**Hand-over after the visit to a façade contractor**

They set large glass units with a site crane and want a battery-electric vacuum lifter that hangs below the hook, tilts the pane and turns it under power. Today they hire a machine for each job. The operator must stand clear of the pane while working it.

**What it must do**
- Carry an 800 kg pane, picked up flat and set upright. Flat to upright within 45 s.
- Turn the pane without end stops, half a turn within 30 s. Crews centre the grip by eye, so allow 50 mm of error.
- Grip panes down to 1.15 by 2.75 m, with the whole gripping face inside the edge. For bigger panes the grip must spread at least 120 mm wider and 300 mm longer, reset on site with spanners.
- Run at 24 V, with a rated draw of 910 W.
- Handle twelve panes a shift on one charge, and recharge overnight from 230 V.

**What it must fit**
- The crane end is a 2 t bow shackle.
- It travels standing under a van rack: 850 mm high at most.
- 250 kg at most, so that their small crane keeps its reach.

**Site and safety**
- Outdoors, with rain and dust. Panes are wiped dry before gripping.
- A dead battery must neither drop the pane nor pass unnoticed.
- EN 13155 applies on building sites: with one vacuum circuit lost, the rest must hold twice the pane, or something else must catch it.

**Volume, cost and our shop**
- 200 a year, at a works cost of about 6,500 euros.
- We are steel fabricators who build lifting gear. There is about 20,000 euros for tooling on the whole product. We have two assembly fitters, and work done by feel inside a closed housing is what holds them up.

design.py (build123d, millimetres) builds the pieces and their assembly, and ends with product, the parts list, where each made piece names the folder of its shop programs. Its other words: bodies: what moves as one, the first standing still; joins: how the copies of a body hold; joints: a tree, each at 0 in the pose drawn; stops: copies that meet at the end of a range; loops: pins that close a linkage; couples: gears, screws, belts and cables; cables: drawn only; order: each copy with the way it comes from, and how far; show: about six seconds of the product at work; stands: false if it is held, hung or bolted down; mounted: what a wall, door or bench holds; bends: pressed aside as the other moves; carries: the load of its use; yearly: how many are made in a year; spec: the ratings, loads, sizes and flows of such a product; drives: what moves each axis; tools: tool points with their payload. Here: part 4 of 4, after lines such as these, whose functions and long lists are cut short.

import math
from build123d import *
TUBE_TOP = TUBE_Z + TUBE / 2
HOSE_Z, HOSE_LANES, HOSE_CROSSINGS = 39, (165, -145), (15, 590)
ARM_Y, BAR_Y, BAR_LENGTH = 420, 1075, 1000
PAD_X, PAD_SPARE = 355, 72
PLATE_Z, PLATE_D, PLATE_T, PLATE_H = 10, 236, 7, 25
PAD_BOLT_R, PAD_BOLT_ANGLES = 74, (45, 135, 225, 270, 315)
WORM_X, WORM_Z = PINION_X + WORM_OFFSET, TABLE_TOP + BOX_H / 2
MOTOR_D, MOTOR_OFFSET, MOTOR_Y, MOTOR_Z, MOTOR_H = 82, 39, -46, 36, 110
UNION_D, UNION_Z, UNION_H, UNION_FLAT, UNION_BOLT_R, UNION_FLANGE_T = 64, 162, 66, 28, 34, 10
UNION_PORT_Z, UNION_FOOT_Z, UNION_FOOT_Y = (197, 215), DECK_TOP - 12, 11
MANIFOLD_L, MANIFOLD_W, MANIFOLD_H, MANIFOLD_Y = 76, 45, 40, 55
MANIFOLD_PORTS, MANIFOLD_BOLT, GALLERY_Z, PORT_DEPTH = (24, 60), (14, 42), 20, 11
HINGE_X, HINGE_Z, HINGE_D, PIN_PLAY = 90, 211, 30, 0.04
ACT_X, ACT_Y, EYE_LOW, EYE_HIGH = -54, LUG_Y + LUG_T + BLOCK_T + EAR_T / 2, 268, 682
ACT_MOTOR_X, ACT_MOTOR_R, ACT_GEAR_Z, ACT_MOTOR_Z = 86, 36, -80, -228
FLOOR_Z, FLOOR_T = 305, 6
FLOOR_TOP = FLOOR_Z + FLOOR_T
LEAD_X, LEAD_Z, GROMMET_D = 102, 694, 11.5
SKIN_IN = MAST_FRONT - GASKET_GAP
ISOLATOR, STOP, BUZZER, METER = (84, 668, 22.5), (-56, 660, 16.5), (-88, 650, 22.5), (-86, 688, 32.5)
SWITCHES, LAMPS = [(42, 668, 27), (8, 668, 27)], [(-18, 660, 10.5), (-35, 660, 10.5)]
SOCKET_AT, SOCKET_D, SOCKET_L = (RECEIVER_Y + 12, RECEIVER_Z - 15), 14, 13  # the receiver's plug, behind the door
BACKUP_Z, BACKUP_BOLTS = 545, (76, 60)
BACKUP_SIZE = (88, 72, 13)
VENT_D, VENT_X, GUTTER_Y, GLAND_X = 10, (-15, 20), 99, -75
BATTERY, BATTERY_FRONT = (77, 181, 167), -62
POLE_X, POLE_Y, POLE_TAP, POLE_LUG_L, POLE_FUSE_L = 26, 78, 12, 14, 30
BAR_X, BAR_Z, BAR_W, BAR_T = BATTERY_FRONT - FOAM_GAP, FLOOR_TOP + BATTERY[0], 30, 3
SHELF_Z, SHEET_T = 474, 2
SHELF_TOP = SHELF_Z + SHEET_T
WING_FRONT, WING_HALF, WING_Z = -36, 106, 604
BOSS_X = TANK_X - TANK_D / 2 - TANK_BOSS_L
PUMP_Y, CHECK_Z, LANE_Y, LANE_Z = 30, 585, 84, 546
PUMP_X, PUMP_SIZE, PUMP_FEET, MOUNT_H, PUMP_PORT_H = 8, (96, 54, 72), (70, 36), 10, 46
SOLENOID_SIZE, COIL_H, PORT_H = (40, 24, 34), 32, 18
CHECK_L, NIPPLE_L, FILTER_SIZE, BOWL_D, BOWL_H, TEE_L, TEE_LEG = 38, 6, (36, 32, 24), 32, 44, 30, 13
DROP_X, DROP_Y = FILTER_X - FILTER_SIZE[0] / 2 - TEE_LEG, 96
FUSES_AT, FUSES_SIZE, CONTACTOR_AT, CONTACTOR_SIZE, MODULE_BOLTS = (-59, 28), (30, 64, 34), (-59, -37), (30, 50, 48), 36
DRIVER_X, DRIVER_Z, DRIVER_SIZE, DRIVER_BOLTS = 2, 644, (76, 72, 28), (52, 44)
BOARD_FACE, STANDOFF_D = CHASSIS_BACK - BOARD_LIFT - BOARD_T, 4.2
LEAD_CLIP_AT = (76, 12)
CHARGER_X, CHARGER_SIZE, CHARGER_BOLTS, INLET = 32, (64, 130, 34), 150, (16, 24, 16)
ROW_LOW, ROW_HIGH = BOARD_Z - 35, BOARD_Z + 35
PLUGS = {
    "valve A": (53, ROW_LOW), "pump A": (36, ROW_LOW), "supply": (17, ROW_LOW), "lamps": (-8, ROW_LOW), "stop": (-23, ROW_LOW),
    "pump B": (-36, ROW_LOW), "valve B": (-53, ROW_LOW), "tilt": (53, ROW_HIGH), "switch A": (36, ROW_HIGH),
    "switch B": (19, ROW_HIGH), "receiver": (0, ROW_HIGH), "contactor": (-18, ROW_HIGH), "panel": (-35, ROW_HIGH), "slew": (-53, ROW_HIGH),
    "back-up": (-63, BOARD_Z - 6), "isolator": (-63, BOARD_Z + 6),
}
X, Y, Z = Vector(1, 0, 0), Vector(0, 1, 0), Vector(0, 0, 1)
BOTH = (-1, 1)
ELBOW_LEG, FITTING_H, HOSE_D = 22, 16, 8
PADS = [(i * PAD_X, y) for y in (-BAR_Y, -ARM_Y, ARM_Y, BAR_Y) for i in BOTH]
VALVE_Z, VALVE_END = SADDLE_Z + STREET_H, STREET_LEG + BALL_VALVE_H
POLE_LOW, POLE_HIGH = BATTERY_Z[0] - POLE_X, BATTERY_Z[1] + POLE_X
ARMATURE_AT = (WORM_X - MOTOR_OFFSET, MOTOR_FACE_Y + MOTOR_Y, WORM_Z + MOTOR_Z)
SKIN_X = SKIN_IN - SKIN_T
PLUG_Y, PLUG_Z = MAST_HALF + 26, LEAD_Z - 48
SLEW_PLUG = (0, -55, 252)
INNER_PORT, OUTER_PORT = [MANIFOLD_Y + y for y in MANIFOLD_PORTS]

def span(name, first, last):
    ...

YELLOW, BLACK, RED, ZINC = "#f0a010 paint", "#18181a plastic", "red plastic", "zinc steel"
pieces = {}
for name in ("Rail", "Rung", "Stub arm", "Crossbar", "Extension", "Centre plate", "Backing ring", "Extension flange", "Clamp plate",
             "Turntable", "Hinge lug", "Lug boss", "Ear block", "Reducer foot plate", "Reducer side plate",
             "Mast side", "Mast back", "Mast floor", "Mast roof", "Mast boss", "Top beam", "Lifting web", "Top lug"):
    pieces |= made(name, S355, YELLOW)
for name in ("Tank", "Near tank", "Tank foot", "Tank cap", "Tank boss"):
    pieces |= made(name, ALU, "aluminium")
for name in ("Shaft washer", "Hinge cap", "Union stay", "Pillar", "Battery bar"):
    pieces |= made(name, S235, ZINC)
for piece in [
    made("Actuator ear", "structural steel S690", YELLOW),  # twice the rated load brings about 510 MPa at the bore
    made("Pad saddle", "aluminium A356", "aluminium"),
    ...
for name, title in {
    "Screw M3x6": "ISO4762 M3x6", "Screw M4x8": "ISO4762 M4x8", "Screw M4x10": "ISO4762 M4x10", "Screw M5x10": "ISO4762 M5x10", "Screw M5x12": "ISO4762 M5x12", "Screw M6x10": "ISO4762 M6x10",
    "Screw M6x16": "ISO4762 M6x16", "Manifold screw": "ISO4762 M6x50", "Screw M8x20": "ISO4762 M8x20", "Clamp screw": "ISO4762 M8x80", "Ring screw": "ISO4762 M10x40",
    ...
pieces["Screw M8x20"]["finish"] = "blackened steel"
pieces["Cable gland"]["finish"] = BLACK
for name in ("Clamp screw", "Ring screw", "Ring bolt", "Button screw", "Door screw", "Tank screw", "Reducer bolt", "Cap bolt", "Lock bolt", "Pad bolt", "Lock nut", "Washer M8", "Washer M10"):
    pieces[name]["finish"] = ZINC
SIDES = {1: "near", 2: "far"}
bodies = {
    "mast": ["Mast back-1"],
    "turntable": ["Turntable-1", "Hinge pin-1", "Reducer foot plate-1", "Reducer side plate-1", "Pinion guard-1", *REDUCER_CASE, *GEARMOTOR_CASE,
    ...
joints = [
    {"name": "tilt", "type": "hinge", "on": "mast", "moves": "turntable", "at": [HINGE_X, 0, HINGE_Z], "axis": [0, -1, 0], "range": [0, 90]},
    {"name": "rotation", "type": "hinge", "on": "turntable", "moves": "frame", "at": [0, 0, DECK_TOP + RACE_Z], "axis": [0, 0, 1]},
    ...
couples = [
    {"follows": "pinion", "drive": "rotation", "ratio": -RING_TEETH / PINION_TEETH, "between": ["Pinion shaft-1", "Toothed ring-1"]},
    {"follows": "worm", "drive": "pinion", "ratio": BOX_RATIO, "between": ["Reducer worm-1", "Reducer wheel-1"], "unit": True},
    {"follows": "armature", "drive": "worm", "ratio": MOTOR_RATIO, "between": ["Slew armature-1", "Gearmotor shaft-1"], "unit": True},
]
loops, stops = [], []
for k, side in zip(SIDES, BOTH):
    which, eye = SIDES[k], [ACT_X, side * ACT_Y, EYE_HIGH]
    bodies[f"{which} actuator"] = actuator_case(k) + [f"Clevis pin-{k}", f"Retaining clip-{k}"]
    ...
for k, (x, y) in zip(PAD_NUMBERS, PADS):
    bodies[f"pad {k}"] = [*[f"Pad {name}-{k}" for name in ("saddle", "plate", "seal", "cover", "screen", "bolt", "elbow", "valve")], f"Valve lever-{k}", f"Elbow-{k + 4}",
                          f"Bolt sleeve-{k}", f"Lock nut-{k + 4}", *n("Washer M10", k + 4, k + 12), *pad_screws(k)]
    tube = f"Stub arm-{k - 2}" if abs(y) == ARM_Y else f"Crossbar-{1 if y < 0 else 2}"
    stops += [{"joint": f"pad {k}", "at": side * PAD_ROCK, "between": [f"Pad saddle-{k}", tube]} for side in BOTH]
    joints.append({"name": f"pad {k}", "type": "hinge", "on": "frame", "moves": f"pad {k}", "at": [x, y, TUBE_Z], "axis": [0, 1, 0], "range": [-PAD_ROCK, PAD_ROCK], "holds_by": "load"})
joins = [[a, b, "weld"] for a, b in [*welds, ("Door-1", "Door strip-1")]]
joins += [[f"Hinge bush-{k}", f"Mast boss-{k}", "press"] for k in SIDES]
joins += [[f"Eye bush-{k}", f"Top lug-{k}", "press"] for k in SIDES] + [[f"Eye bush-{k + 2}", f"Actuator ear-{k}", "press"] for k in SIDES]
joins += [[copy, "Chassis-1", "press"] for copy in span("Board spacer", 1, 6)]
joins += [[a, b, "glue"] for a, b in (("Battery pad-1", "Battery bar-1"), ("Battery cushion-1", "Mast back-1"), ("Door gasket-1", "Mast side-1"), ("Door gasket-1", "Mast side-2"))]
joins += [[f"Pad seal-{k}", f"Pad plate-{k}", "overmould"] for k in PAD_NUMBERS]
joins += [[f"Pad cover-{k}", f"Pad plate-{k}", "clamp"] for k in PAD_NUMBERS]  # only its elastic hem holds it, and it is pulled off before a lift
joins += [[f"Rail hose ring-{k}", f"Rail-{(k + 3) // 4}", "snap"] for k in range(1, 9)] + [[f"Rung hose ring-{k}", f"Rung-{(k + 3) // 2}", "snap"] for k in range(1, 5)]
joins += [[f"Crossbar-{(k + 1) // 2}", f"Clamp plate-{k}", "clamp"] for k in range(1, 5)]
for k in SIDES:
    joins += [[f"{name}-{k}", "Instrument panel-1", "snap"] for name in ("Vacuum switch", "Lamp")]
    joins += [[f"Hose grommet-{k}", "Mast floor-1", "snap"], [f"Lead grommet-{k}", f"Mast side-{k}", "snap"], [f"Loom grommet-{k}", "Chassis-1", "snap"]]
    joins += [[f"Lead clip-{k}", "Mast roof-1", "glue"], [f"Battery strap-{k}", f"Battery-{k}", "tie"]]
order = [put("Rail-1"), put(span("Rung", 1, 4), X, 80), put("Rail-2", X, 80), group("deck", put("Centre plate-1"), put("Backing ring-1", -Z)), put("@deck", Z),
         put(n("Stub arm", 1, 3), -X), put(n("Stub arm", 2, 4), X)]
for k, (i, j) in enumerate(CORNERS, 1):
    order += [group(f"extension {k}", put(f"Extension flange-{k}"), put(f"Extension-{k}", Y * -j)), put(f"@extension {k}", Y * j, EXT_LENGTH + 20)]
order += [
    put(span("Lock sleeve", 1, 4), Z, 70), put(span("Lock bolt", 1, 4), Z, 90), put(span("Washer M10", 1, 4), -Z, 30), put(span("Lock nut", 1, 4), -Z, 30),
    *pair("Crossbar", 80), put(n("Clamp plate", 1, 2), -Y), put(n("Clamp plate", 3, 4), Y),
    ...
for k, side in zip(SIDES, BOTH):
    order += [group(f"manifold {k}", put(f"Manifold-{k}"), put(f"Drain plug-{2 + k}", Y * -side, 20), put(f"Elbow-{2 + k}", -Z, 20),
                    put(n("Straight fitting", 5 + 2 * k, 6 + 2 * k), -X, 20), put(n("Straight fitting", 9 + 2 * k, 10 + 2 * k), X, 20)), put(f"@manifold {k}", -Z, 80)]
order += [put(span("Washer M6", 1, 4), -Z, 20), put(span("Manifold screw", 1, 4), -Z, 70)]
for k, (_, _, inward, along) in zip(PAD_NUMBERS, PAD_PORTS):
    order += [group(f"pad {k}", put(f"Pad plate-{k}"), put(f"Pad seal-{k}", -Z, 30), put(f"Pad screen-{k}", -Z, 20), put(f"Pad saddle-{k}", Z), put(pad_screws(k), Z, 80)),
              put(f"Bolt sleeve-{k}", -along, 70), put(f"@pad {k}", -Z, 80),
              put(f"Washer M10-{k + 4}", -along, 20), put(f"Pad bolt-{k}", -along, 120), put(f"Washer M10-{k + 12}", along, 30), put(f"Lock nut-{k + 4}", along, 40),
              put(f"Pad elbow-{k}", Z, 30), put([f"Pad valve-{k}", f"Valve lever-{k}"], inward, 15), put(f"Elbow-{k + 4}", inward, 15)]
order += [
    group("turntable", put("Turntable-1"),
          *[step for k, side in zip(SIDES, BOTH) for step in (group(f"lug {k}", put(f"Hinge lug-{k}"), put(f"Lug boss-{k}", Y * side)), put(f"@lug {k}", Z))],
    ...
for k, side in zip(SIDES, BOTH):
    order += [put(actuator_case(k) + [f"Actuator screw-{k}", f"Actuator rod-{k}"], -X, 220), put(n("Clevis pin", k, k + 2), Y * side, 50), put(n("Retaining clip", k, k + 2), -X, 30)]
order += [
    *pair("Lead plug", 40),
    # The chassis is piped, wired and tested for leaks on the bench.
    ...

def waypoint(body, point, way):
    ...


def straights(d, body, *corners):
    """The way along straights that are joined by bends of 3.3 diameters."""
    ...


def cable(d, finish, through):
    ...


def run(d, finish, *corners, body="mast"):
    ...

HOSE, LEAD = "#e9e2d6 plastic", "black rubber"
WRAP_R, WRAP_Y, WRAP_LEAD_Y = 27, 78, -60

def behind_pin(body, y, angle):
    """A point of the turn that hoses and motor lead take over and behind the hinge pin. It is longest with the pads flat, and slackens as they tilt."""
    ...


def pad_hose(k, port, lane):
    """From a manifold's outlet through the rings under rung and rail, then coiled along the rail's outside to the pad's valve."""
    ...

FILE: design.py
# Supply: two 12 V 20 Ah batteries in series give 24 V, 38 A at most, through a 60 A fuse on the plus pole and the isolator to the fuse block, which has the minus bar.
#   The charger, 3 A, goes straight to the poles through a 5 A fuse of its own: it charges with the isolator off, and leaves the machine dead.
#   40 A branch: contactor, then the tilt controller (two actuators of 15 A, 18 A at the peak, with Hall sensors and end switches in the same leads) and the slew driver (13 A).
#     The board runs one motion at a time. The tilt ends flat and upright at Hall counts taught to its controller, 4 mm of stroke short of the end switches, which home and guard it.
#   15 A branch: control board. Each pump (3.3 A) has a 5 A blade fuse on it. Each vacuum switch with its lamp, the receiver and the buzzer have a
#     self-resetting fuse of 0.3 A; one of 1.1 A feeds the 5 V rail (50 mA), the battery meter, the valves' grip windings (2 x 0.2 A) and the stop button.
#   Each vacuum switch runs its pump and lights its lamp by wire, without the controller. The buzzer sounds unless both report a safe vacuum or the load has been released.
#   Back-up: 9 V, 10 mA, from the box on the door through the isolator's auxiliary contact. It sounds the buzzer if the 24 V fails while the lifter is switched on.
#   The stop button feeds the contactor's coil (0.2 A) and the receiver's contacts: it cuts both drives and the release, and leaves pumps and alarm live.
#   The vent windings (2 x 0.2 A) get their plus only through the stop button and both release contacts in series, and their minus only from the controller.
#   Battery and driver leads are single cores; every other lead has all its cores in one sheath. The hand transmitter and the board's firmware are left out
# Vacuum: circuit A on the far side of the cabinet holds pads 1, 4, 5 and 8; circuit B holds pads 2, 3, 6 and 7.
#   Each runs from pad, screen and ball valve through manifold and union to a tee, where its vacuum switch reads the pads' own line; then through the filter with its
#   water trap and the vent valve to the tank, and through the check valve to the pump. The pump starts at 0.74 bar and stops at 0.75; the alarm is at 0.73.
#   At 0.73 bar a pad holds 4.96 kN. Eight hold 5 times the rated load when flat and, with a friction of 0.5, 2.3 times at the worst tilt; one circuit alone holds half of that.
#   Gripped 50 mm off centre, the most loaded of the eight still holds twice its share.
#   So where each circuit alone must hold twice the load (EN 13155, building sites), a tilted pane of over 400 kg needs retaining straps; one alone lets it slide.
POLE_OUT, FUSE_TOP, CONTACTOR_TOP = BATTERY_FRONT - 8, SHELF_TOP + FUSES_SIZE[2], SHELF_TOP + CONTACTOR_SIZE[2]
DRIVER_Y, DRIVER_LOW = WING_HALF - SHEET_T - DRIVER_SIZE[2], DRIVER_Z - DRIVER_SIZE[1] / 2 + 10
PUMP_FRONT, PUMP_PORT_Z, CHECK_MOUTH = PUMP_X - PUMP_SIZE[0] / 2, SHELF_TOP + MOUNT_H + PUMP_PORT_H, BOSS_X - CHECK_L - FITTING_H
TEE_LOW, TEE_HIGH = [LANE_Z + side * (TEE_L / 2 + FITTING_H) for side in BOTH]
LOOP_Z, PLUG_X, DOOR_X = FLOOR_Z - 48, BOARD_FACE - 7, SKIN_IN + 7


def plug(name, x):
    """The last two corners of a lead that comes to the board from the front."""
    return (x, *PLUGS[name]), (PLUG_X, *PLUGS[name])


def back_of(unit, depth, x, dy=0, dz=0):
    return (SKIN_X + depth, unit[0] + dy, unit[1] + dz), (x, unit[0] + dy, unit[1] + dz)


cables = [pad_hose(k, side * port, lane) for side, port, lane, pads in (
    (1, OUTER_PORT, HOSE_LANES[0], (1, 8)), (1, INNER_PORT, 100, (4, 5)), (-1, OUTER_PORT, -HOSE_LANES[1], (2, 7)), (-1, INNER_PORT, 100, (3, 6))) for k in pads]
for k, side, circuit in zip(SIDES, BOTH, "BA"):
    switch, actuator, union_z = SWITCHES[2 - k], f"{SIDES[k]} actuator", UNION_PORT_Z[k - 1]
    outlet, loop_z, clip_y = (ACT_X + ACT_MOTOR_X - 18, side * ACT_Y), EYE_HIGH + ACT_MOTOR_Z - 52, side * LEAD_CLIP_AT[1]
    cables += [
        run(HOSE_D, HOSE, (CHECK_MOUTH + 10, side * PUMP_Y, CHECK_Z), (PUMP_FRONT - 27, side * PUMP_Y, CHECK_Z), (PUMP_FRONT - 27, side * PUMP_Y, PUMP_PORT_Z), (PUMP_FRONT + 14, side * PUMP_Y, PUMP_PORT_Z)),
        cable(HOSE_D, HOSE, [waypoint("mast", (DROP_X, side * y, z), -Z) for y, z in ((LANE_Y, TEE_LOW + 10), (LANE_Y, TEE_LOW), (DROP_Y, SHELF_TOP), (DROP_Y, SHELF_Z - 10))]
              + straights(HOSE_D, "mast", (DROP_X, side * GUTTER_Y, BAR_Z), (DROP_X, side * GUTTER_Y, LOOP_Z), (0, side * DROP_Y, LOOP_Z - 5))
              + [behind_pin(body, side * WRAP_Y, angle) for body, angle in (("mast", 0), ("mast", 75), ("turntable", 180))]
              + straights(HOSE_D, "turntable", (30, side * WRAP_Y, union_z), (0, side * WRAP_Y, union_z), (0, side * (UNION_FLAT + 6), union_z))),
        run(HOSE_D, HOSE, *[(side * x, side * y, z - PORT_H) for x, y, z in (
            (8, UNION_FOOT_Y, UNION_FOOT_Z), (62, UNION_FOOT_Y, UNION_FOOT_Z), (62, INNER_PORT, TUBE_TOP - MANIFOLD_H), (8, INNER_PORT, TUBE_TOP - MANIFOLD_H))], body="frame"),
        run(4, HOSE, *back_of(switch, 30, -42, dz=-6), (-42, switch[0], 632), (DROP_X, side * LANE_Y, 602), (DROP_X, side * LANE_Y, TEE_HIGH - 10)),
        run(3, LEAD, *back_of(switch, 30, -30, dz=6), *plug(f"switch {circuit}", -12)),
        run(5, LEAD, (24, side * 47, SHELF_TOP + MOUNT_H + 52), (24, side * 44, ROW_LOW), plug(f"pump {circuit}", 0)[1]),
        run(4, LEAD, (18, side * (LANE_Y - 11), 578), (18, side * 55, 578), *plug(f"valve {circuit}", 18)),
        cable(6.5, LEAD, [waypoint(actuator, (*outlet, loop_z + 44), -Z), waypoint(actuator, (outlet[0] + 28, outlet[1], loop_z), X),
                          waypoint("mast", (LEAD_X, side * PLUG_Y, loop_z + 120), Z), waypoint("mast", (LEAD_X, side * PLUG_Y, PLUG_Z - 30), Z)]),
        run(6.5, LEAD, (LEAD_X, side * PLUG_Y, PLUG_Z + 24), (LEAD_X, side * PLUG_Y, LEAD_Z), (LEAD_X, clip_y, LEAD_Z), (5 + side * 7, clip_y, LEAD_Z),
            (5 + side * 7, 45, LEAD_Z - 2), (5 + side * 7, DRIVER_Y, DRIVER_Z + 22)),
        run(3, LEAD, *back_of(LAMPS[k - 1], 26, -24), *plug("lamps", 22)),
        run(4, LEAD, *reversed(plug("tilt" if side > 0 else "slew", 26)), (26, side * DRIVER_Y, DRIVER_Z + 28)),
    ]
cables += [
    cable(6, LEAD, [waypoint("mast", (x, -POLE_Y, z), Z) for x, z in ((POLE_OUT, POLE_LOW + POLE_LUG_L), (POLE_OUT - 5, BAR_Z - 20), (POLE_OUT - 5, BAR_Z + 20), (POLE_OUT, POLE_HIGH - POLE_LUG_L))]),
    run(6, RED, (POLE_OUT, POLE_Y + 4, POLE_HIGH + 8), (POLE_OUT, POLE_Y + 4, 505), (-77, ISOLATOR[0], 540), (-77, ISOLATOR[0], ISOLATOR[1] - 11)),
    run(6, RED, (-64, ISOLATOR[0], ISOLATOR[1] - 11), (-64, ISOLATOR[0], 590), (-67, 55, 545), (-67, 55, FUSE_TOP)),
    run(6, LEAD, (POLE_OUT, POLE_Y, POLE_LOW + POLE_LUG_L), (POLE_OUT, POLE_Y, 345), (DOOR_X, POLE_Y, 372), (DOOR_X, POLE_Y + 6, 497), (POLE_OUT, FUSES_AT[1] + FUSES_SIZE[1] / 2, 497)),
    run(6, RED, (-52, 2, FUSE_TOP), (-52, 2, 556), (-52, -38, 556), (-52, -38, CONTACTOR_TOP)),

    run(6, RED, (-50, -50, CONTACTOR_TOP), (-50, -50, 575), (-26, -46, DRIVER_LOW), (-26, -DRIVER_Y, DRIVER_LOW)),
    run(6, RED, (-60, -56, CONTACTOR_TOP), (-60, -56, 596), (-26, -20, 596), (-26, 40, DRIVER_LOW), (-26, DRIVER_Y, DRIVER_LOW)),
    run(6, LEAD, (-50, 54, FUSE_TOP), (-50, 54, 570), (-14, 46, DRIVER_LOW), (-14, DRIVER_Y, DRIVER_LOW)),
    run(6, LEAD, (-50, 44, FUSE_TOP), (-50, 44, 600), (-14, 0, 600), (-14, -40, DRIVER_LOW), (-14, -DRIVER_Y, DRIVER_LOW)),
    run(6, LEAD, (-50, 11, FUSE_TOP), (-50, 11, 575), *plug("supply", 12)),
    run(4, LEAD, (-67, -18, CONTACTOR_TOP), (-67, -18, 625), (-20, -18, 640), *plug("contactor", 14)),
    run(4, LEAD, *back_of(STOP, 30, -36), *plug("stop", 20)),
    run(3, LEAD, *back_of(BUZZER, 30, -48), (-48, -64, 650), *plug("panel", 10)),
    run(3, LEAD, *back_of(METER, 26, -48), *plug("panel", -48)),
    run(3, LEAD, *back_of(ISOLATOR, 34, -45), (-45, 50, 648), (-5, 0, 650), *plug("isolator", -5)),
    run(3, LEAD, (DOOR_X, -10, BACKUP_Z + BACKUP_SIZE[1] / 2), (DOOR_X, -10, 614), *plug("back-up", -30)),
    run(6, LEAD, (DOOR_X, SOCKET_AT[0], SOCKET_AT[1] + SOCKET_D / 2), (DOOR_X, SOCKET_AT[0], 610), (-42, -40, 652), *plug("receiver", -18)),
    run(5, LEAD, (CHARGER_X - CHARGER_SIZE[0] / 2, 45, 288), (-25, 45, 288), (-52, 72, 262), (GLAND_X, GUTTER_Y, 262), (GLAND_X, GUTTER_Y, FLOOR_TOP + 6)),
    run(2.5, RED, (GLAND_X, GUTTER_Y + 1, FLOOR_TOP + 6), (GLAND_X, 107, 360), (GLAND_X, 107, 430), (GLAND_X, 100, POLE_HIGH - 4), (GLAND_X, POLE_Y + 8, POLE_HIGH - 4)),
    run(2.5, LEAD, (GLAND_X, GUTTER_Y - 1, FLOOR_TOP + 6), (GLAND_X, GUTTER_Y - 1, POLE_LOW + 4), (GLAND_X, POLE_Y + 8, POLE_LOW + 4)),
    run(6.5, LEAD, (WING_FRONT, -97, DRIVER_LOW), (GLAND_X, -97, DRIVER_LOW), (GLAND_X, -108, 500), (GLAND_X, -108, 365), (GLAND_X, -GUTTER_Y, FLOOR_TOP + 12),
        (GLAND_X, -GUTTER_Y, SLEW_PLUG[2]), (GLAND_X, *SLEW_PLUG[1:]), (SLEW_PLUG[0] - 30, *SLEW_PLUG[1:])),
    cable(6.5, LEAD, [waypoint("mast", (SLEW_PLUG[0] + 24, *SLEW_PLUG[1:]), X)] + [behind_pin(body, WRAP_LEAD_Y, angle) for body, angle in (("mast", 0), ("mast", 75), ("turntable", 180))]
          + straights(6.5, "turntable", (0, WRAP_LEAD_Y, HINGE_Z - WRAP_R), (-80, WRAP_LEAD_Y, HINGE_Z - WRAP_R), (-96, WRAP_LEAD_Y, WORM_Z + 52),
                      (ARMATURE_AT[0] + MOTOR_D / 2 - 1, WRAP_LEAD_Y, WORM_Z + 52))),
]

PAYLOAD, VACUUM = 800, 0.73  # kg, bar
flows = [{"of": "air", "bar": VACUUM, "in": list(start), "out": list(end)} for start, end in (
    ((PAD_X, ARM_Y - PAD_BOLT_R, PLATE_Z + 1), (PAD_X - VALVE_END - PORT_H, ARM_Y - PAD_BOLT_R - ELBOW_LEG + 2, VALVE_Z)),  # pad
    ((MANIFOLD_W / 2 + FITTING_H - 2, OUTER_PORT, TUBE_TOP - GALLERY_Z), (ELBOW_LEG - 2, INNER_PORT, TUBE_TOP - MANIFOLD_H - PORT_H)),  # manifold
    ((DROP_X, LANE_Y, TEE_LOW + 2), (DROP_X, LANE_Y, TEE_HIGH - 2)),  # pads' line to the vacuum switch
    ((DROP_X, LANE_Y, TEE_LOW + 2), (CHECK_MOUTH + 2, PUMP_Y, CHECK_Z)))]  # filter, valve and tank

product = {
    "name": "Electric vacuum glass lifter, 8 pads, 800 kg",
    "yearly": 200,
    "pieces": pieces,
    "bodies": bodies,
    "joins": joins,
    "joints": joints,
    "stops": stops,
    "loops": loops,
    "couples": couples,
    "drives": [
        # Both actuators drive: 2 x 15 kN, 18 at the peak, on the shortest lever, 77 mm. The rated pane asks 12.4 kN of each, and twice that pane 24 of the 30 kN that each holds.
        {"joint": "tilt", "by": ["Actuator housing-1", "Actuator rod-1"], "rated": 2300, "peak": 2750, "speed": 2.4, "brake": True},
        # 90 N m at the reducer's output, times 124 / 18. The brake is the self-locking first worm
        {"joint": "rotation", "by": ["Slew motor-1", "Slew armature-1"], "rated": 600, "peak": 900, "speed": 7, "brake": True},
    ],
    "tools": [{"on": "Centre plate-1", "at": [0, 0, 0], "payload_kg": PAYLOAD}],
    "cables": cables,
    "order": order,
    "bends": [[f"Pad cover-{pad}", f"{plate}-{k}"] for k, pad in enumerate((1, 2, 7, 8), 1) for plate in ("Extension flange", "Clamp plate")],
    "show": [{"move": {"tilt": 90}, "seconds": 2}, {"move": {"rotation": 180}, "seconds": 3}, {"move": {"tilt": 0}, "seconds": 2}],
    "stands": False,
    # Parked, it stands on its pads. At work it swings on a shackle in the web and leans under its load: a free 800 kg pane hangs between
    # about 8 and 73 degrees from flat, and comes plumb only with its lower edge set down. The mast is taken as held plumb
    "mounted": ["Lifting web-1"],
    "carries": [{"on": span("Pad plate", 1, len(PADS)), "newtons": 9.81 * PAYLOAD}],
    "spec": {"grams": 225000, "volts": 24, "watts": 910, "flows": flows},
}
